We supply automated handling equipment to companies that build and equip production lines, and they install it beside their own machines.
They ask us for an omnidirectional autonomous pallet stacker that works in aisles too tight for a normal truck.

1. Lift 1,000 kg by 1,600 mm. The load's centre lies up to 600 mm from the fork heel and up to 100 mm to either side.
2. Take pallets 1,200 mm wide and 1,000 mm deep, with no bottom boards. Their entries are 100 mm high and run from 100 to 480 mm either side of the middle.
3. Travel straight, sideways and diagonally. Turn on the spot, with a pallet, inside a 2,100 mm circle.
4. Stay within 1,800 mm long, 1,100 mm wide and 2,500 mm high, with the forks at any height.
5. Weigh no more than 800 kg empty.
6. Reach 0.9 m/s nose first and 0.4 m/s sideways with the forks low. Make the full lift in 20 s.
7. Keep every wheel station on concrete that is up to 8 mm out of plane.
8. Hold on a 5 % slope, laden and with the forks down, with no power.
9. Stop within 20 mm of a called position.
10. Work 7 hours on a charge, at 8 pallets an hour, each carried 50 m and lifted fully, with an empty run back.
11. Charge unattended at our 48 V dock, on the truck's left side. Its sprung contacts sit around a point 285 mm above the floor: two power contacts 28 mm above and below it, and two signal contacts 38 mm before and behind it.
12. Work among people on foot, to ISO 3691-4.
13. After a power failure, let staff lower the load and push the truck away.
14. Let the customer change drive motors and the battery on site without a hoist.
15. We expect to buy 200 a year.

---

## Where the pallet's weight goes

The rated load sits 600 from the heel. I put the heel at x = 508 from the nose, so the load's centre is at 1,108. Driven wheels stand under the body at x = 170, and leg wheels under the forks at 1,201. The load's centre is then 93 inside the leg wheels, and the truck cannot tip forward at rest.

- Payload on the legs: 1,000 × (1,108 − 170) / 1,031 = 910 kg. With about 160 kg of truck, each leg bears 535 kg.
- A load 100 aside adds 1,000 × 100 / 642 = 156 kg to one leg, so 691 kg. The body wheels rock on a pin and take no roll.
- Each body wheel keeps about 310 kg.

## Layout: what the limits rule out

| Choice | Alternative at the brief's limits | Why it loses |
|---|---|---|
| Legs under the forks | Counterbalanced truck | Forks of 1,075 leave 725 for the body. Balance alone takes 1,000 × 600 / 725 = 828 kg, over the 800 allowed |
| | Legs beside the pallet | A 1,200 pallet pushes the width past 1,100 |
| Steered wheels | Mecanum wheels | In a leg under a 100 entry, one small barrel roller at a time would bear 691 kg |
| Powered leg swivels | Free castors | They swing round at each change of direction and push the fork tips aside, just where 20 mm counts |
| Two-stage mast | Single rails | They must reach 470 + 1,600 + 43 = 2,113, always in the lidar's window (2,045 to 2,114) |

The two-stage mast stands at 1,421 when lowered. It enters the lidar's view only above about 1,250 of lift.

## Four stations that roll any way

The body wheels steer ±100° and the legs ±95°, so all can stand square to the truck. Only the body wheels drive. A motor for a 70 mm leg roller has no room, and two wheels push enough.

Each traction motor stands still on its steering axis. A planetary gearhead (5:1), two equal spur gears and a bevel box (5:1) take the drive down to the wheel, so no cable crosses the steering axis. The last reduction lies below the slewing ring, so only a fifth of the wheel's torque acts about the steering axis.

Both units hang on a plate that rocks ±1.3° on a 25 mm pin. Over the 470 track that is 10.7 mm.

Each leg has two free rollers, 70 × 45, in a cradle that rocks so that both bear alike. One roller as wide as the pair (91.5) would need 0.4 × 6,780 N × 91.5/4 mm = 62 N m to swivel, more than the drive's rated 57. Two rollers turn against each other and need half.

| Axis | Needs | Gets |
|---|---|---|
| Drive, both wheels | 334 N (2 % rolling, 1,700 kg) | 2 × 54 N m / 0.08 m = 1,350 N |
| Body steering | 0.7 × 3,040 N × 60/4 mm = 32 N m | 1.27 × 25 × 105/22 × 0.86 = 130 N m |
| Leg swivel | 0.4 × 6,780 N × 45/4 mm = 31 N m | 57 N m |
| Leg rollers | 691 kg a pair | 2 × 600 kg |
| Lift | 2 × (1,000 + 162) + 92 kg = 23.7 kN | two 40 bores at 110 bar = 27.6 kN |

Crossed-roller bearings carry both kinds of swivel, since one flat ring takes thrust and tilt: 80 × 165 × 22 at the body, 110 × 135 × 12 in the legs.

## Lifting 1,600 with 800 of stroke

Two cylinders raise the inner mast, and two leaf chains over its sheaves double the travel. The pump's 7.5 l/min gives 50 mm/s at the rods and 100 mm/s at the forks.

The load hangs 706 ahead of the chains. The carriage rollers are 320 apart, so each takes 9.81 kN × 706 / 320 / 2 = 10.8 kN from the payload. Acetal pads take side thrust.

## A fork and a leg inside 95 mm

The lowered fork is an open box over its leg, with its top at 95. With the load 100 aside, one fork carries 656 kg, or 6.43 kN × 600 mm = 3.86 kN m at the heel. Two 12 mm walls, their 6 mm doublers and the 6 mm top give a section modulus of 30,000 mm³, so 129 MPa. Without the doublers it would be 180 MPa.

Each leg is two 35 × 55 bars. Past the mast foot they see 6,780 N × 761 mm / 35,300 mm³ = 146 MPa. If the brakes fell in sideways travel at full lift, which must be barred, about 10 kN on one leg would make it 216 MPa. Both are S355.

## Pieces at 200 a year

This volume pays for no pressing or casting tools. Plate is cut and welded, and only the two covers get forming tools.

| Pieces | Material | Process, and what it asks |
|---|---|---|
| Bulkhead, skirt, rocker, carriage, forks | S355, S235 | Laser or plasma, bent and welded; the weld toes at the fork heels and head plates are ground smooth; the swivel bearings' seats are cut after welding or on unwelded plates |
| Leg bars, mast channels | S355 | Sawn; one leg bar fits all four places |
| Drive and steering gears | 42CrMo4 | Turned and hobbed |
| Gear cases, pinion cases | Aluminium 6061-T6 | Milled from plate, mostly from one side |
| Yokes, cradles, rims | C45 | Turned or milled |
| Thrust pads, cable pulley, charging block | Acetal | Turned or milled |
| Cover, console | ABS, 3 mm | Vacuum formed; drafted sides and round corners |
| Gantry | S235 | Tube and bent sheet, welded |

Motors, gearboxes, bearings, cylinders, chains, load rollers, tyres, sensors, drives and the battery are bought.

## Power, stopping and lines

The 48 V, 46 Ah battery holds 2.2 kWh, or 315 W for 7 h. I estimate 260 W for the stated duty: 110 for electronics, 80 for driving, 70 for lifting.

Two corner scanners, a bumper edge and two stop buttons feed a safety controller. A stop runs the drives down a watched ramp; after a button or the bumper the spring brakes then fall at rest.

Leg cables run between the leg bars and end at fixed gearmotors. The fork cable runs over its own pulley beside a chain, and a spring keeps it taut. Gantry cables run inside the posts, and the hoses bend at R75.

## Building and opening it

1. Weld each leg, face its bearing seat, then weld and coat the chassis.
2. Lower in the rocker with both wheel units, and push its pin through a hatch in the skirt.
3. Fit the leg modules from below.
4. Fit the power pack and cylinders, then lower in the mast with its forks.
5. Add the battery drawer, electrical plate, scanners, charging plate, gantry, console and cover.

The cover comes off after two screws. Each traction or steering motor lifts out after four: the first only plugs into its gear, and the second's pilot (50) is wider than its pinion (48).

## Check against the brief

| Need | Verdict |
|---|---|
| 1,000 kg by 1,600 | Met by calculation: 94 bar needed, 98 with friction, 110 available; fatigue at the fork heels and leg ends is to be tested |
| Pallets | Met on a flat floor: forks 95 high in 100, from 210 to 426 off the middle in 100 to 480 |
| All directions; 2,100 circle | Met with the forks low: 1,830 with a pallet, turning about x = 820 |
| Size | Met: 1,606 × 963 in 1,800 × 1,100; 2,125 high, 2,221 with the mast up, under 2,500 |
| 800 kg | About 700 kg by estimate; to be weighed |
| Speeds | Met by calculation: 720°/s at the wheel is 2 turns/s × π × 0.16 m = 1.0 m/s, against 0.9; sideways the safety controller allows 0.5, against 0.4; lift in 800 / 50 = 16 s, against 20 |
| 8 mm out of plane | Met: 10.7 |
| 5 % slope | Met: brakes hold 2 × 45 N m / 0.08 m = 1,125 N, or 6.8 % |
| 20 mm stop | To be tested |
| 7 hours | To be tested |
| Dock | Met if the 20 mm stop is: strips centred at 285, on the contacts' pattern, and the shortest, 48 long, allow 24 either way |
| ISO 3691-4 | Missed forks first, where no scanner looks, and sideways with the forks high, until that is barred; the rest is to be tested |
| Power failure | Lowering is met: a held knob opens the valve, and the load's own 94 bar brings it down. Pushing is missed so far: levers free the brakes, but the truck rolls only the way the wheels stand, which after a turn on the spot is in a circle. So before they free the brakes, staff must steer all four straight from the screen, on a spare 48 V battery plugged in where its own is unplugged. Neither the spare nor that screen function is in the model yet. The steering motors and electronics draw (2 × 400 + 2 × 150 + 110) / 48 = 25 A at rated power, so the spare must give at least that |
| Changes on site | Met: the heaviest item is the 28 kg battery, with handles for two |
| 200 a year | Met: no process here needs more volume |

Trade-offs, and what stays open until it is changed, tested or answered:

- The lowered forks have only 5 mm of height to spare in the entry, and a floor 8 mm out of plane can use that up. A leg wheel 3 mm up already lifts its fork's tip by about 4, so can you keep the floor within 3 mm where pallets are picked up?
- At 852 over the forks, the truck cannot enter a pallet's 800 side.
- The weld toe at the fork heel may reach about 180 MPa with the load centred, and more with it aside. The welds of the head plates, which join the leg bars to the leg wheels, may reach about 170 MPa. Both need a fatigue test. A crack in either can drop the load, so their toes are ground smooth, on the test pieces as on every truck.
- If the brakes fall during sideways travel at full lift, they slow the truck at about 0.076 g. With the load 100 aside, a leg lifts at about 0.085 g. So it creeps at 0.2 m/s when the forks are high, and this margin must be tested. On a floor 8 mm out of plane the 0.085 g falls to 0.085 − 8 / 642 = 0.073 g, less than the brakes give. So the safety controller must bar sideways and diagonal travel above 310 of lift; as programmed it still allows 0.2 m/s every way. Can you do without them there?
- Forks first it is held to 0.3 m/s. Neither scanner sees a person behind the forks, and a third between the legs would look out through a gap of 2 × 210 = 420 and miss whoever stands right behind a fork tip. So it may go forks first only into pallet places that the customer has closed to people. The computer's map is to hold it to this, and that is no safety device, so the need stays missed. Before release, either both fork tips get safety-rated sensors that look behind them, or those places get interlocked guards. Will your customers fit such guards?

design.py (build123d, millimetres) builds the pieces and their assembly, and ends with product, the parts list, where each made piece names the folder of its shop programs. Part 1 of 6:

FILE: design.py
"""Omnidirectional pallet stacker: 1000 kg, 1600 of lift, four steered wheel stations, of which the two under the body drive.

x runs from the nose of the skirt to the fork tips; the charging side (-y) is the left.
"""
import math
from functools import cache

from build123d import *


# ---------------------------------------------------------------- sizes: chassis
HALF_WIDTH = 410
SKIRT_T, SKIRT_Z, SKIRT_END, SKIRT_BEND = 6, (22, 206), 370, 24
CROWN_R, CROWN_ANGLE = 3200, 6.6
INSIDE = HALF_WIDTH - SKIRT_T
SCAN_SLOT_Z, SCAN_SLOT_Y, SCAN_SLOT_END, SCAN_WINDOW = (88, 117), 110, 150, (108, 169)
HATCH_HALF, HATCH_T, HATCH_SCREW_Y = (50, 33), 4, 40
BUMPER_Z, BUMPER_ANGLES = 35, (-5.5, -2, 2, 5.5)
PLATE = 12
WALL_X = 290                                    # front face of the bulkhead
WALL_BACK = WALL_X + PLATE
KEEL_Y, KEEL_T, KEEL_Z = 100, 8, (45, 190)
PIVOT_Z, PIVOT_D, PIVOT_PLATE_X, PIVOT_PLATE_Z, KEEPER_T = 144, 25, 34, (105, 185), 5
PANEL_T, PANEL_END = 4, 378
LEG_Y, LEG_Z, LEG_BAR, LEG_END = 321, (26, 81), 35, 1125
LEG_GAP = INSIDE - LEG_Y - LEG_BAR              # half the channel between a leg's bars
LEG_BAR_Y = LEG_GAP + LEG_BAR / 2
FOOT_END, FOOT_T, FOOT_NOTCH = 440, 40, (60, 27)  # the notch lets the leg cables down
LEG_TOP_END, LEG_TOP_T = 1010, 4
REST_PAD = (50, 24, 8)                          # the lowered carriage stands on one on each leg bar
BELLY_X, BELLY_T, BELLY_SCREW_X = (785, 975), 5, (810, 950)
GUIDE_X, GUIDE_D, GUIDE_WALL, GUIDE_H = 436, 12, 2, 50
SILL_NUT_AT, SILL_NUT_HOLE = (60, 73), 8.7
GUARD_T, GUARD_Z, GUARD_COLLAR, GUARD_NUT_AT = 6, (52, 191), (60, 4, 20), (52, 22)
SCANNER_AT, SCANNER_Z, HOOD_T, HOOD_REACH = (88, 445), (120, 172), 2, 27
SCANNER_SCREWS = [(y, 146) for y in (432, 458)]
SCANNER_DISPLAY, SCANNER_LIGHTS = (-4, 148), [(u, 152) for u in (-17, -13, 6, 11)]
HOOD_SCREWS = [(134, z) for z in (138, 166)]

# ---------------------------------------------------------------- sizes: body wheel units
MODULE, BACKLASH, FACE = 2, 0.16, 16
STEER_X, STEER_Y = 170, 235
WHEEL_D, WHEEL_W, RIM_D, RIM_WEB, RIM_PCD = 160, 60, 130, 10, 56
RING_TEETH, PINION_TEETH, SENSOR_TEETH, SPUR_TEETH = 105, 22, 22, 32
# The last reduction lies under the slewing ring, so a fifth of the wheel's torque acts about the steering axis
TRACTION_RATIO, BEVEL_RATIO, STEER_RATIO, STEER_RANGE = 5, 5, 25, 100
PINION_ANGLE, SENSOR_ANGLE = 126, 54            # from +x toward the outside
SPUR_OFFSET = MODULE * SPUR_TEETH
CASE_Z, CASE_H, CASE_D, CASE_W, CASE_POCKET, CASE_POCKET_D, BEVEL_PILOT = 166, 34, 212, 144, 20, 72, 50
RING_Z = CASE_Z + CASE_H
SPUR_Z = RING_Z - 2 - FACE
SLEW_BORE, SLEW_D, SLEW_H, SLEW_PCD = 80, 165, 22, (97, 148)          # crossed-roller bearing 80 x 165 x 22
SLEW_Z = RING_Z + FACE + 2
SLEW_SEAT, SLEW_RELIEF = 2, (130, 3)            # its recess in the unit plate and the room over its inner ring
SEAT_FIT, SEAT_PLAY = 0.03, 0.12                # off a pilot, and on a bought unit's seat: the gearhead floats as far as the turret can
UNIT_Z, UNIT_HALF, UNIT_Y = SLEW_Z + SLEW_H - SLEW_SEAT, 114, (-126, 150)  # base plate of a wheel unit, about its axis; y is outward
UNIT_SCREWS = [(s * u, v) for s in (-1, 1) for u, v in ((96, -62), (60, -112))]
ROCKER_Z, ROCKER_X, ROCKER_HALF, ROCKER_BAY, ROCKER_RANGE = UNIT_Z - PLATE, (52, 284), 190, 202, 1.3  # the bay clears the turret
UNIT_TOP = UNIT_Z + PLATE
HANGER_X, TUBE_D, TUBE_L = (100, 226), 45, 234
SWITCH_L, SWITCH_GAP = 48, 2                    # inductive switches, set by their threads
FLAG_TOP = RING_Z + 31
FLAG_R = 93                                     # circle of the case screws, the limit flag and its switches
# flange, pilot, bolt circle, screw, body, lengths of gearhead, motor and brake, shaft, shaft length; each pilot is wider than the gear under it
TRACTION = dict(flange=90, pilot=80, pcd=100, screw=6, body=80, head=75, motor=120, brake=42, shaft=20, reach=40)
STEERING = dict(flange=62, pilot=50, pcd=70, screw=5, body=60, head=80, motor=100, brake=38, shaft=16, reach=UNIT_TOP - RING_Z - 1)
SENSOR = dict(flange=62, pilot=50, pcd=70, screw=5, body=58, head=42, shaft=10, reach=UNIT_TOP - RING_Z - 4)
GEAR_GUARD, GEAR_GUARD_Z, GEAR_GUARD_T = (117, -147, -55, 40), RING_Z - 4, 2  # half length, outer and inner edge, height
GEAR_GUARD_SCREWS = [(u, -128) for u in (-25, 25)]
ENCODER_H = 24
LEVER_PIVOT, LEVER_BAIL, LEVER_H = 20, (4, 14, 76), 115  # a brake's hand release: height of its pivots; thickness, width and top of its bail; its knob's top
KEYS = {10: (3, 1.4), 16: (5, 2.3), 20: (6, 2.8)}                     # DIN 6885: width, depth in the hub

# ---------------------------------------------------------------- sizes: leg modules
SWIVEL_X, SWIVEL_RANGE = 1201, 95
HEAD_R, HEAD_HALF, HEAD_BACK, HEAD_HOLE, HEAD_SMALL_HOLE_X, CAP_PCD = 86, 70, 151, 12, 54, 56
HEAD_TOP = LEG_Z[1] + PLATE
LEG_TEETH, LEG_PINION_TEETH, LEG_GEAR_TOP, LEG_GEAR_PCD = 82, 29, 79, 146
LEG_PINION_X = -MODULE * (LEG_TEETH + LEG_PINION_TEETH) / 2
WORM_SCREWS = [(LEG_PINION_X + u, v) for u in (-15, 15) for v in (-35, 35)]
WORM_X, WORM_HALF, WORM_Z, WORM_TAP, WORM_SHAFT = (-148, -80), 46, (21, 61), 14, 16  # worm box with 30 between its centres
WORM_STAGE, WORM_MOTOR_AT, WORM_MOTOR_D, WORM_MOTOR_END = 18, (16, 52), 40, -272     # its helical stage and motor
ROLLER_D, ROLLER_W, ROLLER_PITCH = 70, 45, 46.5  # twin load rollers
CRADLE, CRADLE_WINDOW, CRADLE_RANGE = (106, 118, 30), (78, 93.6), 1.5  # it rocks, so that both rollers bear alike
CRADLE_PIN, CRADLE_BUSH, CRADLE_PLAY, PIN_SCREW_X = (12, 36), (14, 12, 20, 1), 0.2, 66  # the bush: seat, length, flange and its thickness
AXLE_D, AXLE_L, AXLE_TAP = 20, CRADLE[1] - 0.4, (8, 18)
LEG_BEARING, LEG_BEARING_Z, SHIM_T = (110, 135, 12), 64, 0.5       # thin crossed-roller bearing, and the shim in the clamp of each ring
HEAD_SEAT = (124, 1)                            # faced into the head plate's underside after welding
YOKE_D, YOKE_Z, YOKE_SEAT, YOKE_WINDOW, CAP_T, CAP_LIP = 156, 22, 3, (72, 96), 8.5, (116, 3)
BAND_R, BAND_T, BAND_H, BAND_GAP = 88.5, 3, 24, 3  # guard round the leg gear, and its gap to the leg's bars
LEG_DRIVE_X, LEG_DRIVE_SCREWS = (795, 885), [(x, y) for x in (810, 870) for y in (-28, 28)]

# ---------------------------------------------------------------- sizes: mast, carriage and forks
STROKE = 800
CHANNEL = (110, 40, 12)                         # back, flange, wall
OUTER_Y, OUTER_X, OUTER_TOP = 340, WALL_BACK + CHANNEL[0] / 2, 1375
INNER_Y, INNER_X, INNER_Z = 294, OUTER_X + 8, (95, 1381)
MAST_ROLLER, MAST_ROLLER_Z, CARRIAGE_ROLLER_Z = (35, 85.6, 22), (150, 520), (150, 470)
STUB_TAIL, STUB_COLLAR, PAD_T = 11, 7, 3.5
TIE_Z, TIE_TONGUE = (100, 200), (40, 70)        # the low mast switch sees tongue and tie for the first 310 of lift
CROSSHEAD_T, ROD_PIN = 40, (24, 22)
RAM_X, RAM_Y, RAM_D, RAM_BORE, ROD_D, RAM_TOP, RAM_PORT_Z, CLIP_Z, CLIP_X = 348, 378, 50, 40, 36, 1367, 490, 1218, 392
SHEAVE_AT, SHEAVE_Y, SHEAVE_W, CHAIN_R, CHAIN_D, LUG_T, LUG_GAP = (362, 1320), 190, 32, 40, 12, 10, 34
ANCHOR_Z, ANCHOR_BLOCK, ANCHOR_PITCH, CHAIN_LUG_Z, CHAIN_LUG_T = 1100, (45, 30, 70), 44, 280, 20
CHEEK_Y, CHEEK_T = 248, 20
CARRIAGE_X, CARRIAGE_T, HEEL_T = 458, 20, 30
HEEL_X = CARRIAGE_X + CARRIAGE_T + HEEL_T
FORK_HALF, FORK_Z, FORK_TOP_T, FORK_BACK, NOSE_X, FORK_TIP, NOSE_T = 105, (35, 89), 6, 447, 1415, 1582, 5
NOSE_KNEE, NOSE_ANGLE, NOSE_R = 1486, 30, (214, 70)
NOSE_RAMP_X, NOSE_RAMP = 1465, 10               # from here the underside climbs to the tip
TIP_WINDOW, TIP_SCREWS, TIP_EYE_Z = (1457, 1545, 50), [(1497, -21), (1497, 21)], 72
PALLET_SWITCHES, PALLET_SWITCH_L = [(-LEG_Y, 330), (0, 114)], 66  # one sees the load; the low one sees the pallet's deck
DOUBLER_T, DOUBLER_L = 6, (273, 313)            # its length at the bottom and at the top
# The tip sensor's cable lies along the middle of the inner wall: under a conduit, then past the leg's head in a slot under a cover
WAY_Z, WAY_T, WAY_HALF, WAY_SCREW_V = sum(FORK_Z) / 2, 1, 18, 13
CONDUIT, CONDUIT_X, CONDUIT_SCREW_X = (6, 4.5), (449, 1100), (470, 775, 1080)  # its crown's inside width, and its inside height
WAY_SLOT, WAY_SLOT_X, WALL_STRIP_T, SLOT_COVER_X, SLOT_COVER_SCREW_X = 12, (1050, 1340), 6, (1101, 1300), (1112, 1289)
FORK_INNER = LEG_Y - FORK_HALF + PLATE          # inside face of a fork's inner wall

# ---------------------------------------------------------------- sizes: cover and console
SHELL = 3                                       # wall of the formed covers
COVER_Z, COVER_BACK, COVER_HALF, COVER_DRAFT = (198, 1285), 288, INSIDE - 0.5, 1
# height, nose, crown radius, corner radius
COVER_ROWS = [(170, 8, 3190, 28), (500, 9, 3190, 28), (800, 17, 3190, 28), (1080, 34, 3190, 28)]
SHOULDER_ROWS = [(1145, 55, 2400, 65), (1315, 62, 2400, 72)]
COVER_BROW = (90, 1245)                         # the top edge is level up to here, then climbs
COVER_NOTCH = (160, 1100)                       # the sides end here under the side panels
FIELD_DEPTH, FIELD_BEVEL, FIELD_LEAN, FIELD_BLEND = 7, 25, 2.5, 9
VENTS, VENT_W = [(344, 122), (313, 110), (283, 98)], 9
COVER_SCREW, CUP_D, CUP_L, CUP_FLOOR, COVER_CUP_X = (251, 1212), 24, 22, 4, 71
CUP_WASHER = (6.4, 18, 1.6)                     # DIN 9021 M6
COVER_SIDE_HOLES = [(216, 1248), (271, 1260)]
CONSOLE_Z, CONSOLE_TOP, CONSOLE_EDGE, CONSOLE_BLEND, CONSOLE_SCREW = 1235, 1335, 8, 4, (266, 301)
CONSOLE_REST, REST_Y = (20, 223), 150           # two bars under the console's front edge
POST_SCREWS = [(s * y, z) for y, z in (COVER_SCREW, (REST_Y, CONSOLE_Z - CONSOLE_REST[0] / 2 - 0.1)) for s in (-1, 1)]
DECK_AT, DECK_SLOPE, STEP_SLOPE, WING_SLOPE, STEP_KNEE = (118, 1283), 9, 14, 23, (247, 328)
BUTTON_X, BUTTON_Y, PANEL_HOLE = 122, (207, 264, 321), 22.25          # IEC 60947-5-1 panel hole
STOP_AT, SOCKET_AT = (208, 363), (214, 286)
SCREEN_FOOT, SCREEN_LEAN, SCREEN_HOOD_HALF, SCREEN_HOOD_L = (109, 1278), 22, 178, 296
HOOD_DRAFT, HOOD_FIELD_DEPTH, STOP_DISH = 2, 1, (62, 56, 2)           # the dish: mouth, floor, depth
SCREEN_UP, SCREEN_PLATE, SCREEN_BEZEL, SCREEN_GLASS, SCREEN_CUT = 146, (320, 258), (250, 172), (219, 133), (222, 140)
SCREEN_SCREWS = [(u, v) for u in (-100, 100) for v in (-78, 78)]
CHARGE_AT, CHARGE_BLOCK, STRIP_T, STRIP_SINK, CHARGE_SCREW_X = (220, 285), (168, 96, 25), 5, 4, 75
LONG_STRIP, SHORT_STRIP, STRIP_R, LONG_STRIP_V, SHORT_STRIP_U = (150, 20), (48, 16), 4, 28, 38
LONG_STRIP_SCREW, SHORT_STRIP_SCREW = 65, 15
# A brass pillar locks each stud on its strip and carries the lug clear of the plastic; a lug: barrel, cable, reach
STUD_PILLAR, STUD_HOLE, LUG_TONGUE, POWER_LUG, SIGNAL_LUG, DISC_WASHER = (6, 10, 30), 12.5, 1.2, (8, 7, 24), (5, 3, 18), (6.4, 10, 1)
SOUNDER_AT, SOUNDER_D, SOUNDER_PITCH = (245, 1044), 70, 68
PLUG_AT, PLUG_PLATE, PLUG_PLATE_T, PLUG_SCREW_U, SOCKET_SCREW_V = (272, 920), (96, 124), 3, (-33, 40), 42

# ---------------------------------------------------------------- sizes: gantry
POST, POST_Y, POST_Z, GANTRY_LUG, GANTRY_LUG_Z = (60, 40, 3, 4), 220, (1140, 1800), (28, 36, 8), (1165, 1275)
POST_X = WALL_X - POST[0] / 2
ARCH_T, ARCH_BEND, ARCH_X, ARCH_Z, ARCH_KNEE, ARCH_LEAN = 4, 32, (216, 293), (1762, 1985), 1866, 30
ARCH_HALF = POST_Y + POST[1] / 2 + ARCH_T
ARCH_CROWN = ARCH_HALF - (ARCH_Z[1] - ARCH_KNEE) * math.tan(math.radians(ARCH_LEAN))
ARCH_MID = sum(ARCH_X) / 2
THIN, TROUGH_Z = 3, (1789, 1853)
SHELF_X, SHELF_HALF, SHELF_DROP, BEACON_X, BEACON_PCD = 140, 44, 42, 184, 64
LAMP_Z, LAMP_W, LAMP_ARM, LAMP_TILT, LAMP_SCREW, FRONT_LAMP_Z = 1813, 62, 44, 33, 16, 1829
LAMP_PAD, LAMP_PAD_HOLE_V = (46, 72), 24
READER_AT, READER_SCREW, ANTENNA_Z, BEACON_HOLE_Z = (117, 1812), 42, 1914, 1825
LIDAR_X, LIDAR_D, LIDAR_H, LIDAR_PCD, LIDAR_T, SPRING_L = 238, 100, 100, 72, 6, 28
LIDAR_Z = ARCH_Z[1] + 2 * LIDAR_T + SPRING_L
LEVEL_SCREWS, BASE_SCREWS = [(152, 0), (257, -55), (257, 55)], [(x, y) for x in (226, 272) for y in (-76, 76)]
BASE_HOLES = [(x, s * y) for x, y in ((162, 20), (262, 23)) for s in (-1, 1)]
LIDAR_FLANGE_X, CAMERA_HALF, CAMERA_Z, CAMERA_PIVOT, CAMERA_TILT, CAMERA_SCREW = 118, 54, (1958, 2009), (30, 1983), 48, (30, 1980)
CAMERA_ARC, CAMERA_LIGHT_U = (18, 60, 4.5), 28  # the slot in each cheek: radius, angle, width

# ---------------------------------------------------------------- sizes: supply and control
TRAY_X, TRAY_Z, TRAY_HALF, TRAY_SIDE = (50, 287), 272, 155, 70
RUNNER_X, RUNNER_Z, RUNNER, RUNNER_WALL = (32, 282), 315, (45, 13), 1.5  # telescopic runner: height, width
RAIL_SCREW_X, SLIDE_SCREW_X, RUNNER_ACCESS = (64, 160, 256), (88, 184, 232), 9
BRACKET_T, BRACKET_X, BRACKET_H, BRACKET_FOOT = 4, 44, 90, 26
BRACKET_Y = TRAY_HALF + RUNNER[1]
TRAY_SCREWS = [(y, RUNNER_Z + v) for y in (-BRACKET_Y - 17, BRACKET_Y + 17) for v in (-32, 32)]
FAN_Z, FAN, FAN_PITCH = 330, 80, 71.5
BATTERY, BATTERY_X, BATTERY_SCREWS = (204, 296, 300), 76, [(-86, 595), (86, 595)]
PACK_AT, PACK_SCREWS, PACK_HALF, PACK_FRONT = (205, 700), [(0, 670), (0, 730)], 40, 66
PACK_FLANGE, PACK_FLANGE_T, PACK_FLANGE_SCREWS = (130, 126), 8, [(u, v) for u in (-56, 56) for v in (-54, 54)]
TANK_D, TANK_L = 140, 300                       # 4.3 l, twice the 2 l that the cylinders draw
VALVE_Z, SENSOR_PORT_Z, HOSE_Z, HOSE_X, HOSE_R = 722, 686, 660, 124, 75  # EN 857 1SC, DN6
VALVE_L, VALVE_SOCKET = 44, (122, -29)          # the lowering valve's length; x and y of its socket's mouth
VALVE_STEM, VALVE_PUSH = (8, 11), 3             # the stem of its hand override, and the knob's stroke
PORT = (13.16, 1.337, 12)                       # G1/4: diameter, pitch, depth
PUMP_DRIVE_AT, PUMP_DRIVE = (-325, 690), (110, 120, 60)
GEAR_PLATE_Z, GEAR_PLATE_HALF = (778, 1094), 256
GEAR_PLATE_SCREWS = [(y, z) for y in (-245, 245) for z in (790, 1082)]
GEAR_X = WALL_X - THIN
# on the electrical plate: middles (y, z), then width, height and depth
DEVICES = {"Twin drive": ([(-160, 855), (160, 855)], (130, 110, 50)), "Contactor": ([(-55, 855)], (50, 70, 70)),
           "Fuse block": ([(30, 855)], (100, 100, 45)), "Computer": ([(-160, 1010)], (140, 110, 55)),
           "Converter": ([(0, 955)], (100, 44, 36)), "Safety controller": ([(128, 1010)], (100, 110, 75)),
           "Network switch": ([(206, 1010)], (40, 100, 70))}
JUNCTION = (48, 50, 26)
BOARD_AT, BOARD, BOARD_T, BOARD_POST = (-5, 1036), (156, 96), 1.6, 10
BOARD_HOLES = [(u * (BOARD[0] / 2 - 5), v * (BOARD[1] / 2 - 5)) for u in (-1, 1) for v in (-1, 1)]
# sockets along the board's edges, each use of another kind: supply, safety controller, three drives, contactor, precharge, four lamps
BOARD_PLUGS = {"J1": (-54, 38), "J2": (-18, 38), "J3": (6, -37), "J4": (29, -37), "J5": (52, -37), "J6": (24, 38), "J7": (54, 38),
               "J8": (-54, -37), "J9": (-42, -37), "J10": (-30, -37), "J11": (-18, -37)}
WIRE_X, WIRE_ENCODER_Z, WIRE_ARM_Z, WIRE_ARM_T, MAST_SWITCHES = WALL_BACK + 36, 63, 470, 8, [(-60, 255), (-274, 885)]
LEG_CABLE_Y, LEG_POWER, LEG_SIGNAL, FORK_CABLE_AT = 350, (333, 830), (322, 800), (-100, 1230)  # each leg cable: x of its drop, z of its gland
ENCODER_CABLE_Y, BUMPER_CABLE_ANGLE, JUNCTION_AT, CHEEK_CABLE_AT = -70, -1, (-181, 440), (440, 385)
# A spring pulls the fork cable taut by a grip, under which it hangs in a slack loop; a clamp on the carriage takes the pull off its plug
SPRING_POST_Z, CABLE_SPRING, GRIP_EAR, SLACK_Z, CLAMP_Z, CLAMP_EAR = 1150, (1, 9, 90), 10, 1175, 468, 12  # the spring: wire, diameter, fitted length
HOSE_HOLE, LIDAR_HOLE, GANTRY_HOLE, CHEEK_HOLE, LAMP_HOLE = 32, 30, 16, 12, 8  # each with a nylon bush
HOSE_HOLES = [(-RAM_Y, RAM_PORT_Z), (RAM_Y, RAM_PORT_Z)]
GLAND_D, GLANDS = 16, [(ENCODER_CABLE_Y, WIRE_ENCODER_Z), FORK_CABLE_AT] + [(y, z) for y in (-LEG_CABLE_Y, LEG_CABLE_Y) for _, z in (LEG_POWER, LEG_SIGNAL)]

# ---------------------------------------------------------------- standard parts
PITCH = {3: 0.5, 4: 0.7, 5: 0.8, 6: 1, 8: 1.25, 10: 1.5, 12: 1.75, 16: 2}
CLEAR = {3: 3.4, 4: 4.5, 5: 5.5, 6: 6.6, 8: 9, 10: 11, 12: 13.5, 16: 17.5}
CAP_HEAD = {3: (5.5, 2.5), 4: (7, 3), 5: (8.5, 4), 6: (10, 5), 8: (13, 6), 10: (16, 8), 12: (18, 10)}
BUTTON_HEAD = {3: (5.7, 2), 4: (7.6, 2.5), 5: (9.5, 3), 6: (10.5, 4), 8: (14, 5), 10: (17.5, 6)}
NUT = {"ISO4032 M6": (6, 10, 5.2), "ISO4032 M16": (16, 24, 14.8), "ISO4035 M12x1": (12, 18, 6)}
CLINCH_HOLE = 5.4                               # for a self-clinching nut M4
SINK = 2.24                                     # head of ISO 10642, in diameters
PRESS, SLIP, RING_EDGE = 0.03, 0.02, 0.6

CUT, KEEP = Mode.SUBTRACT, Mode.INTERSECT
UP, DOWN, FRONT, REAR, LEFT, RIGHT = (0, 0, 1), (0, 0, -1), (-1, 0, 0), (1, 0, 0), (0, -1, 0), (0, 1, 0)
SIDES, MIDDLE = (-1, 1), [(0, 0)]
STANDING = (Align.CENTER, Align.CENTER, Align.MIN)


# ================================================================ features
def sin(a):
    return math.sin(math.radians(a))


def cos(a):
    return math.cos(math.radians(a))


def tan(a):
    return math.tan(math.radians(a))


def pm(v):
    return -v, v


def circle_of(d, count, start=0):
    """Points on a bolt circle."""
    return [(d / 2 * cos(start + 360 * k / count), d / 2 * sin(start + 360 * k / count)) for k in range(count)]


def symmetric(half):
    """An outline from its half at positive u."""
    return half + [(-p[0], *p[1:]) for p in reversed(half)]


def symmetric_v(half):
    """An outline from its half at positive v."""
    return half + [(p[0], -p[1], *p[2:]) for p in reversed(half)]


def outline(points):
    """A polygon; a third number rounds that corner."""
    corners, edges = [], []
    for before, (u, v, *radius), after in zip(points[-1:] + points[:-1], points, points[1:] + points[:1]):
        p = Vector(u, v)
        if radius:
            a, b = (Vector(before[:2]) - p).normalized(), (Vector(after[:2]) - p).normalized()
            half, r = a.get_angle(b) / 2, radius[0]
            corners.append((p + a * (r / tan(half)), p + (a + b).normalized() * (r / sin(half) - r), p + b * (r / tan(half))))
        else:
            corners.append((p,))
    for corner, following in zip(corners, corners[1:] + corners[:1]):
        if len(corner) == 3:
            edges.append(Edge.make_three_point_arc(*corner))
        if (following[0] - corner[-1]).length > 1e-6:
            edges.append(Edge.make_line(corner[-1], following[0]))
    with BuildSketch() as sketch:
        add(Face(Wire(edges)))
    return sketch.sketch


def folded(line, t, r):
    """The section of a bent sheet. The metal lies left of the line; r, or a corner's third number, is the inside radius."""
    points = [Vector(p[:2]) for p in line]
    ways = [(b - a).normalized() for a, b in zip(points, points[1:])]
    near, far = [], []
    for p, given, a, b in zip(points, line, ways[:1] + ways, ways + ways[-1:]):
        q = p + Vector(-a.Y - b.Y, a.X + b.X) * (t / (1 + a.dot(b)))
        turn, inner = a.cross(b).Z, given[2] if len(given) > 2 else r
        radii = [(), ()] if abs(turn) < 1e-9 else [(inner + t * (turn > 0),), (inner + t * (turn < 0),)]
        near.append((p.X, p.Y, *radii[0]))
        far.append((q.X, q.Y, *radii[1]))
    return outline(near + far[::-1])


def station(axis, span):
    """The plane at which a feature along that axis starts: x has (y, z), y has (x, z), z has (x, y)."""
    return {"x": Plane.YZ.offset(min(span)), "y": Plane.XZ.offset(-max(span)), "z": Plane.XY.offset(min(span))}[axis]


def prism(axis, sketch, span, mode=Mode.ADD):
    plane = station(axis, span)
    extrude(plane * sketch, amount=max(span) - min(span), dir=plane.z_dir, mode=mode)


def block(xs, ys, zs, mode=Mode.ADD):
    with Locations((min(xs), min(ys), min(zs))):
        Box(*(max(s) - min(s) for s in (xs, ys, zs)), align=Align.MIN, mode=mode)


def rounds(axis, d, spots, span, mode=Mode.ADD):
    with Locations(*[station(axis, span).location * Pos(*spot) for spot in spots]):
        Cylinder(d / 2, max(span) - min(span), align=STANDING, mode=mode)


def holes(axis, d, spots, span):
    rounds(axis, d, spots, span, CUT)


def tapped(axis, d, spots, face, depth):
    """Blind threads, with the tap drill's hole three pitches deeper; depth is signed."""
    holes(axis, d, spots, (face, face + depth))
    holes(axis, round(d - PITCH[d] + 0.01, 1), spots, (face, face + depth + math.copysign(3 * PITCH[d], depth)))


def countersunk(d, spots, top):
    """Through holes for ISO 10642 screws, from a face that looks up."""
    with Locations(*[(*spot, top) for spot in spots]):
        CounterSinkHole(CLEAR[d] / 2, SINK * d / 2, counter_sink_angle=90)


def rounded(w, h, r, u=0, v=0):
    return outline([(u + a * w / 2, v + b * h / 2, r) for a, b in ((-1, -1), (1, -1), (1, 1), (-1, 1))])


def slot(length, w, u=0, v=0, angle=0):
    with BuildSketch() as sketch:
        with Locations((u, v)):
            SlotOverall(length, w, rotation=angle)
    return sketch.sketch


def hexagon(across):
    return outline(circle_of(across / cos(30), 6))


def contour(steps, edge, inside=False):
    """(radius, z) along steps of (diameter, length) from z = 0, each outside corner chamfered."""
    points, z, way = [], 0, 1 if inside else -1
    for k, (d, length) in enumerate(steps):
        free = [not 0 <= j < len(steps) or way * (steps[j][0] - d) > 2 * edge for j in (k - 1, k + 1)]
        points += [(d / 2 + way * edge, z), (d / 2, z + edge)] if free[0] and d else [(d / 2, z)]
        z += length
        points += [(d / 2, z - edge), (d / 2 + way * edge, z)] if free[1] and d else [(d / 2, z)]
    return points


def turned(outer, inner=None, edge=0.5):
    """A round body about z."""
    inner = inner or [(0, sum(length for _, length in outer))]
    revolve(Plane.XZ * outline(contour(outer, edge) + contour(inner, edge, True)[::-1]), Axis.Z)


def tooth_gap(count):
    """The gap after the tooth on +x of an involute wheel of 20 degrees."""
    pitch = MODULE * count / 2
    base, root, tip = pitch * cos(20), pitch - 1.25 * MODULE, pitch + MODULE + 0.2
    involute = lambda r: math.degrees(math.tan(a := math.acos(min(base / r, 1))) - a)
    half = lambda r: 90 / count + math.degrees(BACKLASH / 2 / pitch) - involute(pitch) + involute(r)
    spot = lambda r, s: (r * cos(180 / count + s * half(r)), r * sin(180 / count + s * half(r)))
    foot = max(base, root)
    with BuildSketch() as gap:
        with BuildLine():
            for s in SIDES:
                ThreePointArc(spot(foot, s), spot((foot + tip) / 2, s), spot(tip, s))
                if foot > root:
                    Line(spot(root, s), spot(foot, s))
            for r in (root, tip):
                Line(spot(r, -1), spot(r, 1))
        make_face()
    return gap.sketch


def cut_teeth(count, face, z=0):
    with BuildPart(mode=Mode.PRIVATE) as cutter:
        prism("z", tooth_gap(count), (z - 1, z + face + 1))
    with PolarLocations(0, count):
        add(cutter.part, mode=CUT)


def creases(part, least, most, hollow):
    """The edges at which faces meet at so many degrees, as a valley or as a ridge."""
    sides = {}
    for face in part.faces():
        for edge in face.edges():
            sides.setdefault(edge, []).append(face.normal_at(edge @ 0.5))
    return [edge for edge, (a, *b) in sides.items() if b and least < a.get_angle(b[0]) < most and part.is_inside(edge @ 0.5 + (a - b[0]).normalized() * 0.5) == hollow]


def keyway(d, span):
    block((0, d / 2 + KEYS[d][1]), pm(KEYS[d][0] / 2), span, CUT)


def key(d, span):
    block((0, d / 2 + KEYS[d][1] - 0.3), pm(KEYS[d][0] / 2 - 0.01), span)


def at(x=0, y=0, z=0, way=UP, side=None):
    """A place whose z points along way, and its x along side."""
    return Plane((x, y, z), x_dir=side, z_dir=way).location


def across(x):
    """For a plate drawn in (y, z), from this x rearward."""
    return Plane.YZ.offset(x).location


def along(y, t):
    """For a plate drawn in (x, z), t thick, whose face nearer the middle is at y."""
    return Plane.XZ.offset(-max(y, y + math.copysign(t, y))).location


# ================================================================ standard parts
def thread_of(spec):
    d, length = spec.split(" M")[1].split("x")
    return int(d), float(length)


@cache
def make_screw(spec):
    d, length = thread_of(spec)
    with BuildPart() as screw:
        rounds("z", d, MIDDLE, (-length, 0))
        chamfer(screw.edges().sort_by(Axis.Z)[0], 0.08 * d)
        if spec.startswith("ISO4762"):
            (head, socket), top = CAP_HEAD[d], d
            rounds("z", head, MIDDLE, (0, top))
            chamfer(screw.edges().sort_by(Axis.Z)[-1], 0.09 * d)
        elif spec.startswith("ISO7380"):
            (head, socket), top = BUTTON_HEAD[d], 0.55 * d
            revolve(Plane.XZ * outline([(0, 0), (head / 2, 0), (head / 2, 0.3 * top, 0.25 * top), (0.38 * d, top), (0, top)]), Axis.Z)
        elif spec.startswith("ISO10642"):
            socket, top = BUTTON_HEAD[d][1], 0
            revolve(Plane.XZ * outline([(0, 0), (0, -SINK * d / 2), (SINK * d / 2, 0)]), Axis.Z)
        else:
            socket, top = d / 2, 0
        prism("z", hexagon(socket), (top - 0.4 * d, top), CUT)
    return screw.part


@cache
def make_nut(d, flats, h):
    with BuildPart() as nut:
        prism("z", hexagon(flats), (0, h))
        holes("z", d, MIDDLE, (0, h))
    return nut.part


@cache
def make_ring(bore, d, h, edge=0):
    """A washer, shim, standoff or spring; with no bore, a dowel."""
    with BuildPart() as ring:
        rounds("z", d, MIDDLE, (0, h))
        if bore:
            holes("z", bore, MIDDLE, (0, h))
        if edge:
            chamfer(ring.edges().filter_by(GeomType.CIRCLE), edge)
    return ring.part


@cache
def make_pillar(d, flats, length, male, female):
    """A hexagon standing on z = 0, with a stud under it and a thread in its top."""
    with BuildPart() as pillar:
        prism("z", hexagon(flats), (0, length))
        rounds("z", d, MIDDLE, (-male, 0))
        if female:
            holes("z", d, MIDDLE, (length - female, length))
    return pillar.part


@cache
def make_clinch_nut():
    with BuildPart() as nut:
        rounds("z", 7.9, MIDDLE, (0, 2))
        rounds("z", CLINCH_HOLE, MIDDLE, (-0.9, 0))
        holes("z", 4, MIDDLE, (-0.9, 2))
    return nut.part


@cache
def make_gland():
    with BuildPart() as gland:
        rounds("z", GLAND_D, MIDDLE, (-10, 0))
        prism("z", hexagon(19), (0, 3.5))
        rounds("z", GLAND_D, MIDDLE, (3.5, 6))
        prism("z", hexagon(19), (6, 22))
        holes("z", 8.2, MIDDLE, (-10, 22))
    return gland.part


@cache
def make_cable_bush(hole, length):
    """Its rim lies on z = 0."""
    with BuildPart() as bush:
        rounds("z", hole + 3, MIDDLE, (0, 1.5))
        rounds("z", hole + 0.08, MIDDLE, (-length, 0))
        chamfer(bush.edges().sort_by(Axis.Z)[0], 0.4)
        holes("z", hole - 2.5, MIDDLE, (-length, 1.5))
    return bush.part


@cache
def make_circlip(groove, width, lug, gap, t):
    """As it sits in its groove; width and lug count outward from the groove's floor."""
    with BuildPart() as clip:
        add(make_ring(*sorted((groove, groove + 2 * lug)), t))
        block((0, groove), pm(gap / 2 + abs(lug)), (0, t), KEEP)
        add(make_ring(*sorted((groove, groove + 2 * width)), t))
        block((0, groove), pm(gap / 2), (0, t), CUT)
        holes("z", 2.5, [(math.sqrt((groove + lug) ** 2 - v * v) / 2, v / 2) for v in pm(gap + abs(lug))], (0, t))
    return clip.part


def race_d(bore, d):
    return bore + 0.32 * (d - bore)


@cache
def make_inner_ring(bore, d, h):
    """Its row of balls is drawn as one ring."""
    with BuildPart() as ring:
        add(make_ring(bore, race_d(bore, d), h, RING_EDGE))
        with Locations((0, 0, h / 2)):
            Torus(race_d(bore, d) / 2, h / 5)
    return ring.part


@cache
def make_outer_ring(bore, d, h):
    with BuildPart() as ring:
        add(make_ring(race_d(bore, d) + 0.1, d, h, RING_EDGE))
        with Locations((0, 0, h / 2)):
            Torus(race_d(bore, d) / 2, h / 5 + 0.05, mode=CUT)
    return ring.part


# ================================================================ chassis
SKIRT_APEX = CROWN_R * (1 - 1 / cos(CROWN_ANGLE))
SKIRT_CORNER = SKIRT_APEX + HALF_WIDTH * tan(CROWN_ANGLE)


def crown(y, depth=0):
    """x of the skirt's nose at y, so deep under its outer face."""
    return CROWN_R - math.sqrt((CROWN_R - depth) ** 2 - y * y)


def on_crown(angle, z, depth=0):
    return at(CROWN_R - (CROWN_R - depth) * cos(angle), (CROWN_R - depth) * sin(angle), z, (cos(angle), -sin(angle), 0))


def hatch_outline(gap, z=0):
    w, h = HATCH_HALF[0] - gap, HATCH_HALF[1] - gap
    return outline(symmetric([(w - 13, z - h, 8), (w + 1, z, 24), (w - 13, z + h, 8)]))


def skirt_section(tail):
    return folded([(tail, HALF_WIDTH), (SKIRT_CORNER, HALF_WIDTH), (SKIRT_APEX, 0, CROWN_R - SKIRT_T), (SKIRT_CORNER, -HALF_WIDTH), (tail, -HALF_WIDTH)], SKIRT_T, SKIRT_BEND)


@cache
def make_skirt():
    tail, (low, high), (window_end, window_top) = SKIRT_END + 34, SCAN_SLOT_Z, SCAN_WINDOW
    bend = SKIRT_BEND + SKIRT_T
    bend_x, bend_y = SKIRT_CORNER + bend * tan(45 - CROWN_ANGLE / 2), HALF_WIDTH - bend
    with BuildPart() as skirt:
        prism("z", skirt_section(tail), SKIRT_Z)
        block((-10, SCAN_SLOT_END), pm(HALF_WIDTH + 1), (0, low), CUT)
        for s in SIDES:  # the scanners look through the slots
            prism("x", outline([(s * SCAN_SLOT_Y, low), (s * 430, low), (s * 430, high), (s * (SCAN_SLOT_Y - 8), high, 6)]), (-10, SCAN_SLOT_END), CUT)
            prism("z", outline([(bend_x, s * bend_y), (bend_x - 40, s * (bend_y + 50)), (window_end, s * (bend_y + 50)), (window_end, s * bend_y)]), (low, window_top), CUT)
        prism("x", hatch_outline(0, PIVOT_Z), (-10, 20), CUT)
        for span in ((75, SKIRT_Z[1] + 1), (0, LEG_Z[0])):  # leaves a tongue on each leg
            block((SKIRT_END, tail + 1), pm(HALF_WIDTH + 1), span, CUT)
        holes("y", 5, HOOD_SCREWS, pm(HALF_WIDTH + 1))
    return skirt.part


@cache
def make_sill():
    # The band under the scanner slots is bent by itself, welded in and ground flush
    with BuildPart() as sill:
        prism("z", skirt_section(SCAN_SLOT_END - 0.2), (SKIRT_Z[0], SCAN_SLOT_Z[0]))
        with Locations(*[on_crown(a, BUMPER_Z) for a in (*BUMPER_ANGLES, BUMPER_CABLE_ANGLE)]):
            Cylinder(CLEAR[6] / 2, 3 * SKIRT_T, mode=CUT)
        holes("y", SILL_NUT_HOLE, [SILL_NUT_AT], pm(HALF_WIDTH + 1))
    return sill.part


@cache
def make_sill_nut():
    with BuildPart() as nut:
        rounds("z", 11, MIDDLE, (0, 4))
        rounds("z", SILL_NUT_HOLE + 0.05, MIDDLE, (-2.2, 0))
        holes("z", 6, MIDDLE, (-2.2, 4))
    return nut.part


@cache
def make_hatch():
    with BuildPart() as hatch:
        prism("z", hatch_outline(0.8), (0, HATCH_T))
        countersunk(4, [(u, 0) for u in pm(HATCH_SCREW_Y)], HATCH_T)
    return hatch.part


@cache
def make_pin_keeper():
    """Holds the rocker pin both ways."""
    with BuildPart() as keeper:
        prism("z", outline(symmetric([(14, -16, 10), (HATCH_SCREW_Y + 8, -8, 6), (HATCH_SCREW_Y + 8, 8, 6), (14, 16, 10)])), (0, KEEPER_T))
        holes("z", CLEAR[8], MIDDLE, (0, KEEPER_T))
        holes("z", CLEAR[4], [(u, 0) for u in pm(HATCH_SCREW_Y)], (0, KEEPER_T))
    return keeper.part


GANTRY_SCREWS = [(s * (POST_Y + k * (POST[1] + GANTRY_LUG[0]) / 2), z) for s in SIDES for k in SIDES for z in GANTRY_LUG_Z]
ANCHOR_SCREWS = [(s * SHEAVE_Y + k * ANCHOR_PITCH / 2, ANCHOR_Z + ANCHOR_BLOCK[1] / 2) for s in SIDES for k in SIDES]
ANGLE_T, ANGLE_TOP, ANGLE_DROP, ANGLE_PITCH = 6, CONSOLE_TOP - CUP_L, 36, 26
ANGLE_SCREWS = [(s * CONSOLE_SCREW[1] + k * ANGLE_PITCH / 2, ANGLE_TOP - ANGLE_DROP) for s in SIDES for k in SIDES]
WIRE_ENCODER_SCREWS = [(y, WIRE_ENCODER_Z) for y in pm(42)]
PUMP_DRIVE_SCREWS = [(PUMP_DRIVE_AT[0], PUMP_DRIVE_AT[1] + v) for v in pm(PUMP_DRIVE[1] / 2 + 6)]


@cache
def make_bulkhead():
    """The backbone: it ties the mast, carries all that the cover hides, and ends in the lifting eyes."""
    span = (0, PLATE)
    with BuildPart() as wall:
        prism("z", outline(symmetric([(INSIDE, LEG_Z[0]), (INSIDE, 1488, 34), (342, 1488, 32), (298, 1362, 20), (248, 1362, 6),
                                      (248, 1445, 4), (166, 1445, 8), (164, 1514, 12)])), span)
        for s in SIDES:
            prism("z", outline([(s * 391, 1416, 6), (s * 391, 1475, 17), (s * 359, 1475, 14), (s * 348, 1436, 10)]), span, CUT)
        prism("z", rounded(460, 298, 12, 0, sum(GEAR_PLATE_Z) / 2), span, CUT)
        prism("z", rounded(260, 190, 20, 0, 455), span, CUT)
        prism("z", rounded(12, 14, 3, -INSIDE, CHARGE_AT[1]), span, CUT)  # clears a screw of the charging plate
        holes("z", PIVOT_D + PRESS, [(0, PIVOT_Z)], span)
        holes("z", HOSE_HOLE, HOSE_HOLES, span)
        holes("z", GLAND_D, GLANDS, span)
        holes("z", CLEAR[12], ANCHOR_SCREWS, span)
        holes("z", CLEAR[10], PACK_SCREWS, span)
        holes("z", CLEAR[8], POST_SCREWS, span)
        holes("z", 4, WIRE_ENCODER_SCREWS + PUMP_DRIVE_SCREWS, span)
        holes("z", 12, MAST_SWITCHES, span)
        holes("z", 8, TRAY_SCREWS + BATTERY_SCREWS + GANTRY_SCREWS, span)
        holes("z", 6, GEAR_PLATE_SCREWS + ANGLE_SCREWS + [(PULLEY_Y, SPRING_POST_Z)], span)
    return wall.part


@cache
def make_keel():  # its raised end stops the rocker
    nose, stop = crown(KEEL_Y + KEEL_T, SKIRT_T), ROCKER_Z - (KEEL_Y + KEEL_T) * tan(ROCKER_RANGE)
    with BuildPart() as keel:
        prism("z", outline([(nose, KEEL_Z[0]), (WALL_X, KEEL_Z[0]), (WALL_X, stop), (240, stop, 5), (200, KEEL_Z[1], 20), (nose, KEEL_Z[1])]), (0, KEEL_T))
    return keel.part


@cache
def make_pivot_plate():
    with BuildPart() as plate:
        block(pm(KEEL_Y), [z - PIVOT_Z for z in PIVOT_PLATE_Z], (0, PLATE))
        holes("z", PIVOT_D + PRESS, MIDDLE, (0, PLATE))
        holes("z", 4, [(u, 0) for u in pm(HATCH_SCREW_Y)], (0, PLATE))
    return plate.part


LEDGE_Y, LEDGE_T, LEDGE_SLOT = 200, 8, 6  # the cover's lower edge drops into two slots


@cache
def make_cover_ledge():
    skin, floor, top = crown(LEDGE_Y + LEDGE_T, SKIRT_T), COVER_Z[0] - 0.15, SKIRT_Z[1]
    lip = skin + LEDGE_SLOT
    with BuildPart() as ledge:
        prism("z", outline([(skin, floor - 30), (lip, floor - 30), (lip + 10, floor - 8), (lip + 10, top), (lip + 2, top), (lip, top - 3), (lip, floor), (skin, floor)]), (0, LEDGE_T))
    return ledge.part


def side_panel(s):
    """The plain panel, with y = 0 on its inner face."""
    with BuildPart() as panel:
        line = [(110, 0), (PANEL_END - PANEL_T, 0), (PANEL_END - PANEL_T, -s * 19)]
        prism("z", folded(line[::s], PANEL_T, PANEL_T), (SKIRT_Z[1], 1170))
        prism("y", outline([(120, SKIRT_Z[1], 5), (PANEL_END + 1, SKIRT_Z[1]), (PANEL_END + 1, 1114), (PANEL_END - 2 * PANEL_T - 1, 1114),
                            (299, 1162, 6), (143, 1128, 22), (123, 660, 6000)]), pm(30), KEEP)
        holes("y", 9, [(194, 224), (154, 674), (216, 1126)], pm(PANEL_T))
    return panel.part


@cache
def make_right_panel():
    with BuildPart() as panel:
        add(side_panel(1))
    return panel.part


SOUNDER_SCREWS = [(SOUNDER_AT[0] + u, SOUNDER_AT[1] + v) for u in pm(SOUNDER_PITCH / 2) for v in pm(SOUNDER_PITCH / 2)]


@cache
def make_left_panel():
    span = pm(PANEL_T)
    with BuildPart() as panel:
        add(side_panel(-1))
        holes("y", SOUNDER_D, [SOUNDER_AT], span)
        holes("y", CLEAR[4], SOUNDER_SCREWS, span)
        prism("y", rounded(36, 104, 4, *PLUG_AT), span, CUT)
        prism("y", rounded(70, 76, 8, *CHARGE_AT), span, CUT)
        holes("y", 4, [(PLUG_AT[0] + u, PLUG_AT[1]) for u in PLUG_SCREW_U] + [(CHARGE_AT[0] + u, CHARGE_AT[1]) for u in pm(CHARGE_SCREW_X)], span)
    return panel.part


@cache
def make_leg_bar():
    """One bar serves all four places, so it has a cylinder seat on either side."""
    height = LEG_Z[1] - LEG_Z[0]
    with BuildPart() as bar:
        block((0, LEG_END - WALL_BACK), pm(LEG_BAR / 2), (0, height))
        holes("z", 10.5, [(RAM_X - WALL_BACK, y) for y in pm(LEG_Y + LEG_BAR_Y - RAM_Y)], (height - 12, height))
        tapped("z", 6, [(x - WALL_BACK, 0) for x in BELLY_SCREW_X], 0, 14)
    return bar.part


@cache
def make_mast_foot():
    """A block between the leg's bars, which takes the push and pull of the mast's flanges into them."""
    length, (notch_x, notch_y) = FOOT_END - WALL_BACK, FOOT_NOTCH
    with BuildPart() as foot:
        prism("z", outline([(0, -LEG_GAP), (length, -LEG_GAP), (length, LEG_GAP), (notch_x, LEG_GAP), (notch_x, LEG_GAP - notch_y, 6), (0, LEG_GAP - notch_y)]), (0, FOOT_T))
    return foot.part


@cache
def make_leg_top():
    with BuildPart() as top:
        block((0, LEG_TOP_END - FOOT_END), pm(LEG_GAP), (0, LEG_TOP_T))
    return top.part


@cache
def make_rest_pad():
    with BuildPart() as pad:
        prism("z", rounded(*REST_PAD[:2], 3), (0, REST_PAD[2]))
    return pad.part

def head_outline(gap):
    with BuildSketch() as sketch:
        Circle(HEAD_R + gap)
        add(outline(symmetric_v([(0, HEAD_HALF + 2 * gap), (-HEAD_BACK - gap, HEAD_HALF + 2 * gap, 3)])))
        fillet(sketch.vertices().filter_by(lambda v: -HEAD_R < v.X < -10), 50)
    return sketch.sketch


def head_blank():
    with BuildPart() as plate:
        prism("z", head_outline(0), (0, PLATE))
        holes("z", HEAD_HOLE, [(0, 0), (LEG_PINION_X, 0)], (0, PLATE))
        holes("z", 6, [(HEAD_SMALL_HOLE_X, 0)], (0, PLATE))
        countersunk(8, circle_of(CAP_PCD, 6) + WORM_SCREWS, PLATE)
    return plate.part


@cache
def make_head_plate():
    """The swivel bearing's seat is faced once the leg is welded."""
    with BuildPart() as plate:
        add(head_blank())
        holes("z", HEAD_SEAT[0], MIDDLE, (0, HEAD_SEAT[1]))
    return plate.part


@cache
def make_leg_band():
    """Hangs under the head plate's rim. Its ends stay free of the leg's bars, so that it carries none of the wheel's load."""
    end = (LEG_END + BAND_GAP - SWIVEL_X, LEG_GAP + LEG_BAR)
    lean = math.degrees(math.atan2(end[1], end[0]) - math.acos(BAND_R / math.hypot(*end))) - 90
    corner = (BAND_R, end[1] + (BAND_R - end[0]) * tan(lean))
    with BuildPart() as band:
        prism("z", folded(symmetric_v([(end[0], -end[1]), (corner[0], -corner[1])]), BAND_T, BAND_R - 2 * BAND_T), (-BAND_H, 0))
    return band.part


@cache
def make_belly_plate():
    """Drawn from below: its countersinks look at the floor."""
    with BuildPart() as plate:
        prism("z", rounded(BELLY_X[1] - BELLY_X[0], 2 * (LEG_GAP + LEG_BAR), 4, (BELLY_X[1] - BELLY_X[0]) / 2), (0, BELLY_T))
        countersunk(6, [(x - BELLY_X[0], y) for x in BELLY_SCREW_X for y in pm(LEG_BAR_Y)], BELLY_T)
        countersunk(4, [(x - BELLY_X[0], y) for x, y in LEG_DRIVE_SCREWS], BELLY_T)
    return plate.part


@cache
def make_fork_guide():  # stands ahead of the lowered fork's heel
    return make_ring(GUIDE_D - 2 * GUIDE_WALL, GUIDE_D, GUIDE_H)


@cache
def make_top_guard():
    with BuildPart() as guard:
        prism("z", outline([(54, 0), (190, 0), (186, 20, 8), (152, 38, 30), (134, 65, 8), (37, 66, 24), (43, 4, 3)]), pm(GUARD_T / 2))
        holes("z", 7, [(61, 35), (115, 25)], pm(GUARD_T))
    return guard.part


@cache
def make_low_guard():
    with BuildPart() as guard:
        prism("z", outline([(54, 0), (191, 0), (188, 15, 8), (140, 32, 40), (108, 74, 30), (54, 66, 30), (38, 6, 6)]), pm(GUARD_T / 2))
        holes("z", CLEAR[8], [GUARD_NUT_AT], pm(GUARD_T))
        holes("z", 7, [(136, 19)], pm(GUARD_T))
    return guard.part


@cache
def make_guard_nut():
    with BuildPart() as nut:
        prism("z", rounded(13, 13, 2), (0, 4))
        holes("z", 8, MIDDLE, (0, 4))
    return nut.part


@cache
def make_guard_collar():
    d, wall, height = GUARD_COLLAR
    with BuildPart() as collar:
        rounds("z", d, MIDDLE, (0, height))
        holes("z", d - 2 * wall, MIDDLE, (0, height))
    return collar.part


def scanner_hood(s):
    """About the scanner's axis; s = 1 on the right."""
    skin, span = HALF_WIDTH - SCANNER_AT[1], (SCANNER_Z[0] + 4, SCANNER_Z[1] + 8)
    line = [(58, skin), (25, skin), (25, HOOD_REACH), (-36, HOOD_REACH), (-36, -HOOD_REACH)]
    with BuildPart() as hood:
        prism("z", folded([(u, s * v) for u, v in line][::-s], HOOD_T, HOOD_T), span)
        prism("y", outline([(-23, 100), (18, 100), (14, 156, 4), (-19, 156, 4)]), (s * 20, s * 35), CUT)
        block((-40, -30), (s * 8, -s * 35), (100, 154), CUT)
        holes("x", 4.5, [(v, 167) for v in (-s * 18, s * 6)], (-40, -30))
        holes("x", CLEAR[4], [(s * (y - SCANNER_AT[1]), z) for y, z in SCANNER_SCREWS], (20, 30))
        holes("y", CLEAR[5], [(x - SCANNER_AT[0], z) for x, z in HOOD_SCREWS], (s * skin, s * (skin + HOOD_T)))
    return hood.part


@cache
def make_left_hood():
    return scanner_hood(-1)


@cache
def make_right_hood():
    return scanner_hood(1)


@cache
def make_scanner():
    with BuildPart() as scanner:
        prism("z", rounded(50, 50, 4), SCANNER_Z)
        holes("x", 4, [(y - SCANNER_AT[1], z) for y, z in SCANNER_SCREWS], (15, 25))
        holes("z", 5, [(u, v) for u in pm(19) for v in pm(8)], (SCANNER_Z[1] - 2, SCANNER_Z[1]))  # the lid's sunk screws
    return scanner.part


@cache
def make_scanner_display():
    with BuildPart() as display:
        prism("z", rounded(13, 10, 1), (0, 0.6))
    return display.part


@cache
def make_scanner_head():
    with BuildPart() as head:
        revolve(Plane.XZ * outline([(0, 76), (19, 76, 3), (19, 88), (20, 88), (21, SCANNER_Z[0]), (0, SCANNER_Z[0])]), Axis.Z)
    return head.part


@cache
def make_bumper():
    with BuildPart() as bumper:
        section = outline([(0, -12), (0, 12), (-8, 12), (-8, 11), (-21, 11, 10), (-21, -11, 10), (-8, -11), (-8, -12)])
        chamber = outline([(-13, -6), (-13, 6), (-18.5, 6, 5), (-18.5, -6, 5)])
        pivot = Axis((CROWN_R, 0, 0), UP)
        for profile, mode in ((section, Mode.ADD), (chamber, CUT)):
            revolve((Plane.XZ * profile).rotate(pivot, -CROWN_ANGLE), pivot, 2 * CROWN_ANGLE, mode=mode)
        with Locations(*[on_crown(a, 0) for a in BUMPER_ANGLES]):
            Cylinder(3, 24, mode=CUT)
    return bumper.part


# ================================================================ rocker and body wheel units
def mesh_at(angle, teeth):
    """Where a gear stands that meshes with the steering ring; y is outward."""
    return circle_of(MODULE * (RING_TEETH + teeth), 1, angle)[0]


PINION_AT, SENSOR_AT = mesh_at(PINION_ANGLE, PINION_TEETH), mesh_at(SENSOR_ANGLE, SENSOR_TEETH)
LIMIT_SWITCHES = [(FLAG_R * sin(a), -FLAG_R * cos(a)) for a in pm(STEER_RANGE)]
SLEW_INNER_SCREWS, SLEW_OUTER_SCREWS = (circle_of(d, 10) for d in SLEW_PCD)
CASE_SCREWS = [(u * FLAG_R * cos(50), v * FLAG_R * sin(50)) for u in SIDES for v in SIDES]
CASE_DOWELS = [(-62, 0), (62, 0)]
BEVEL_SCREWS = [(u, SPUR_OFFSET + v) for u in pm(46) for v in (-18, 18)]


def on_rocker(spots, about=(0, 0)):
    """Points round both steering axes, mirrored left and right."""
    return [(STEER_X + about[0] + u, s * (STEER_Y + about[1] + v)) for s in SIDES for u, v in spots]


def flange_screws(unit):
    return circle_of(unit["pcd"], 4, 45)


UNIT_PILOTS = ((TRACTION, (0, 0)), (STEERING, PINION_AT), (SENSOR, SENSOR_AT))


def unit_blank(stock):
    """With so much left in each pilot's diameter."""
    span = (0, PLATE)
    with BuildPart() as plate:
        prism("z", rounded(2 * UNIT_HALF, UNIT_Y[1] - UNIT_Y[0], 12, 0, sum(UNIT_Y) / 2), span)
        for unit, (x, y) in UNIT_PILOTS:
            holes("z", unit["pilot"] + SEAT_PLAY - stock, [(x, y)], span)
            holes("z", unit["screw"], [(x + u, y + v) for u, v in flange_screws(unit)], span)
        holes("z", CLEAR[5], SLEW_OUTER_SCREWS, span)
        holes("z", CLEAR[10], UNIT_SCREWS, span)
        holes("z", 5, [(u, -v) for u, v in GEAR_GUARD_SCREWS], span)
        holes("z", 12, LIMIT_SWITCHES, span)
    return plate.part


@cache
def make_unit_plate():
    """Never welded; the slewing ring's seat and the three pilots are cut in one set-up."""
    with BuildPart() as plate:
        add(unit_blank(0))
        holes("z", SLEW_D + SEAT_PLAY, MIDDLE, (0, SLEW_SEAT))
        holes("z", SLEW_RELIEF[0], MIDDLE, (0, SLEW_RELIEF[1]))
    return plate.part


@cache
def make_rocker_plate():
    with BuildPart() as plate:
        prism("z", rounded(ROCKER_X[1] - ROCKER_X[0], 2 * ROCKER_HALF, 12, sum(ROCKER_X) / 2), (0, PLATE))
        holes("z", ROCKER_BAY, on_rocker(MIDDLE), (0, PLATE))
        holes("z", 10, on_rocker(UNIT_SCREWS), (0, PLATE))
    return plate.part


@cache
def make_rocker_hanger():
    top = ROCKER_Z - PIVOT_Z
    with BuildPart() as hanger:
        prism("z", outline(symmetric([(24, -38, 30), (88, top - 12), (88, top)])), (0, PLATE))
        holes("z", TUBE_D + 0.4, MIDDLE, (0, PLATE))
    return hanger.part
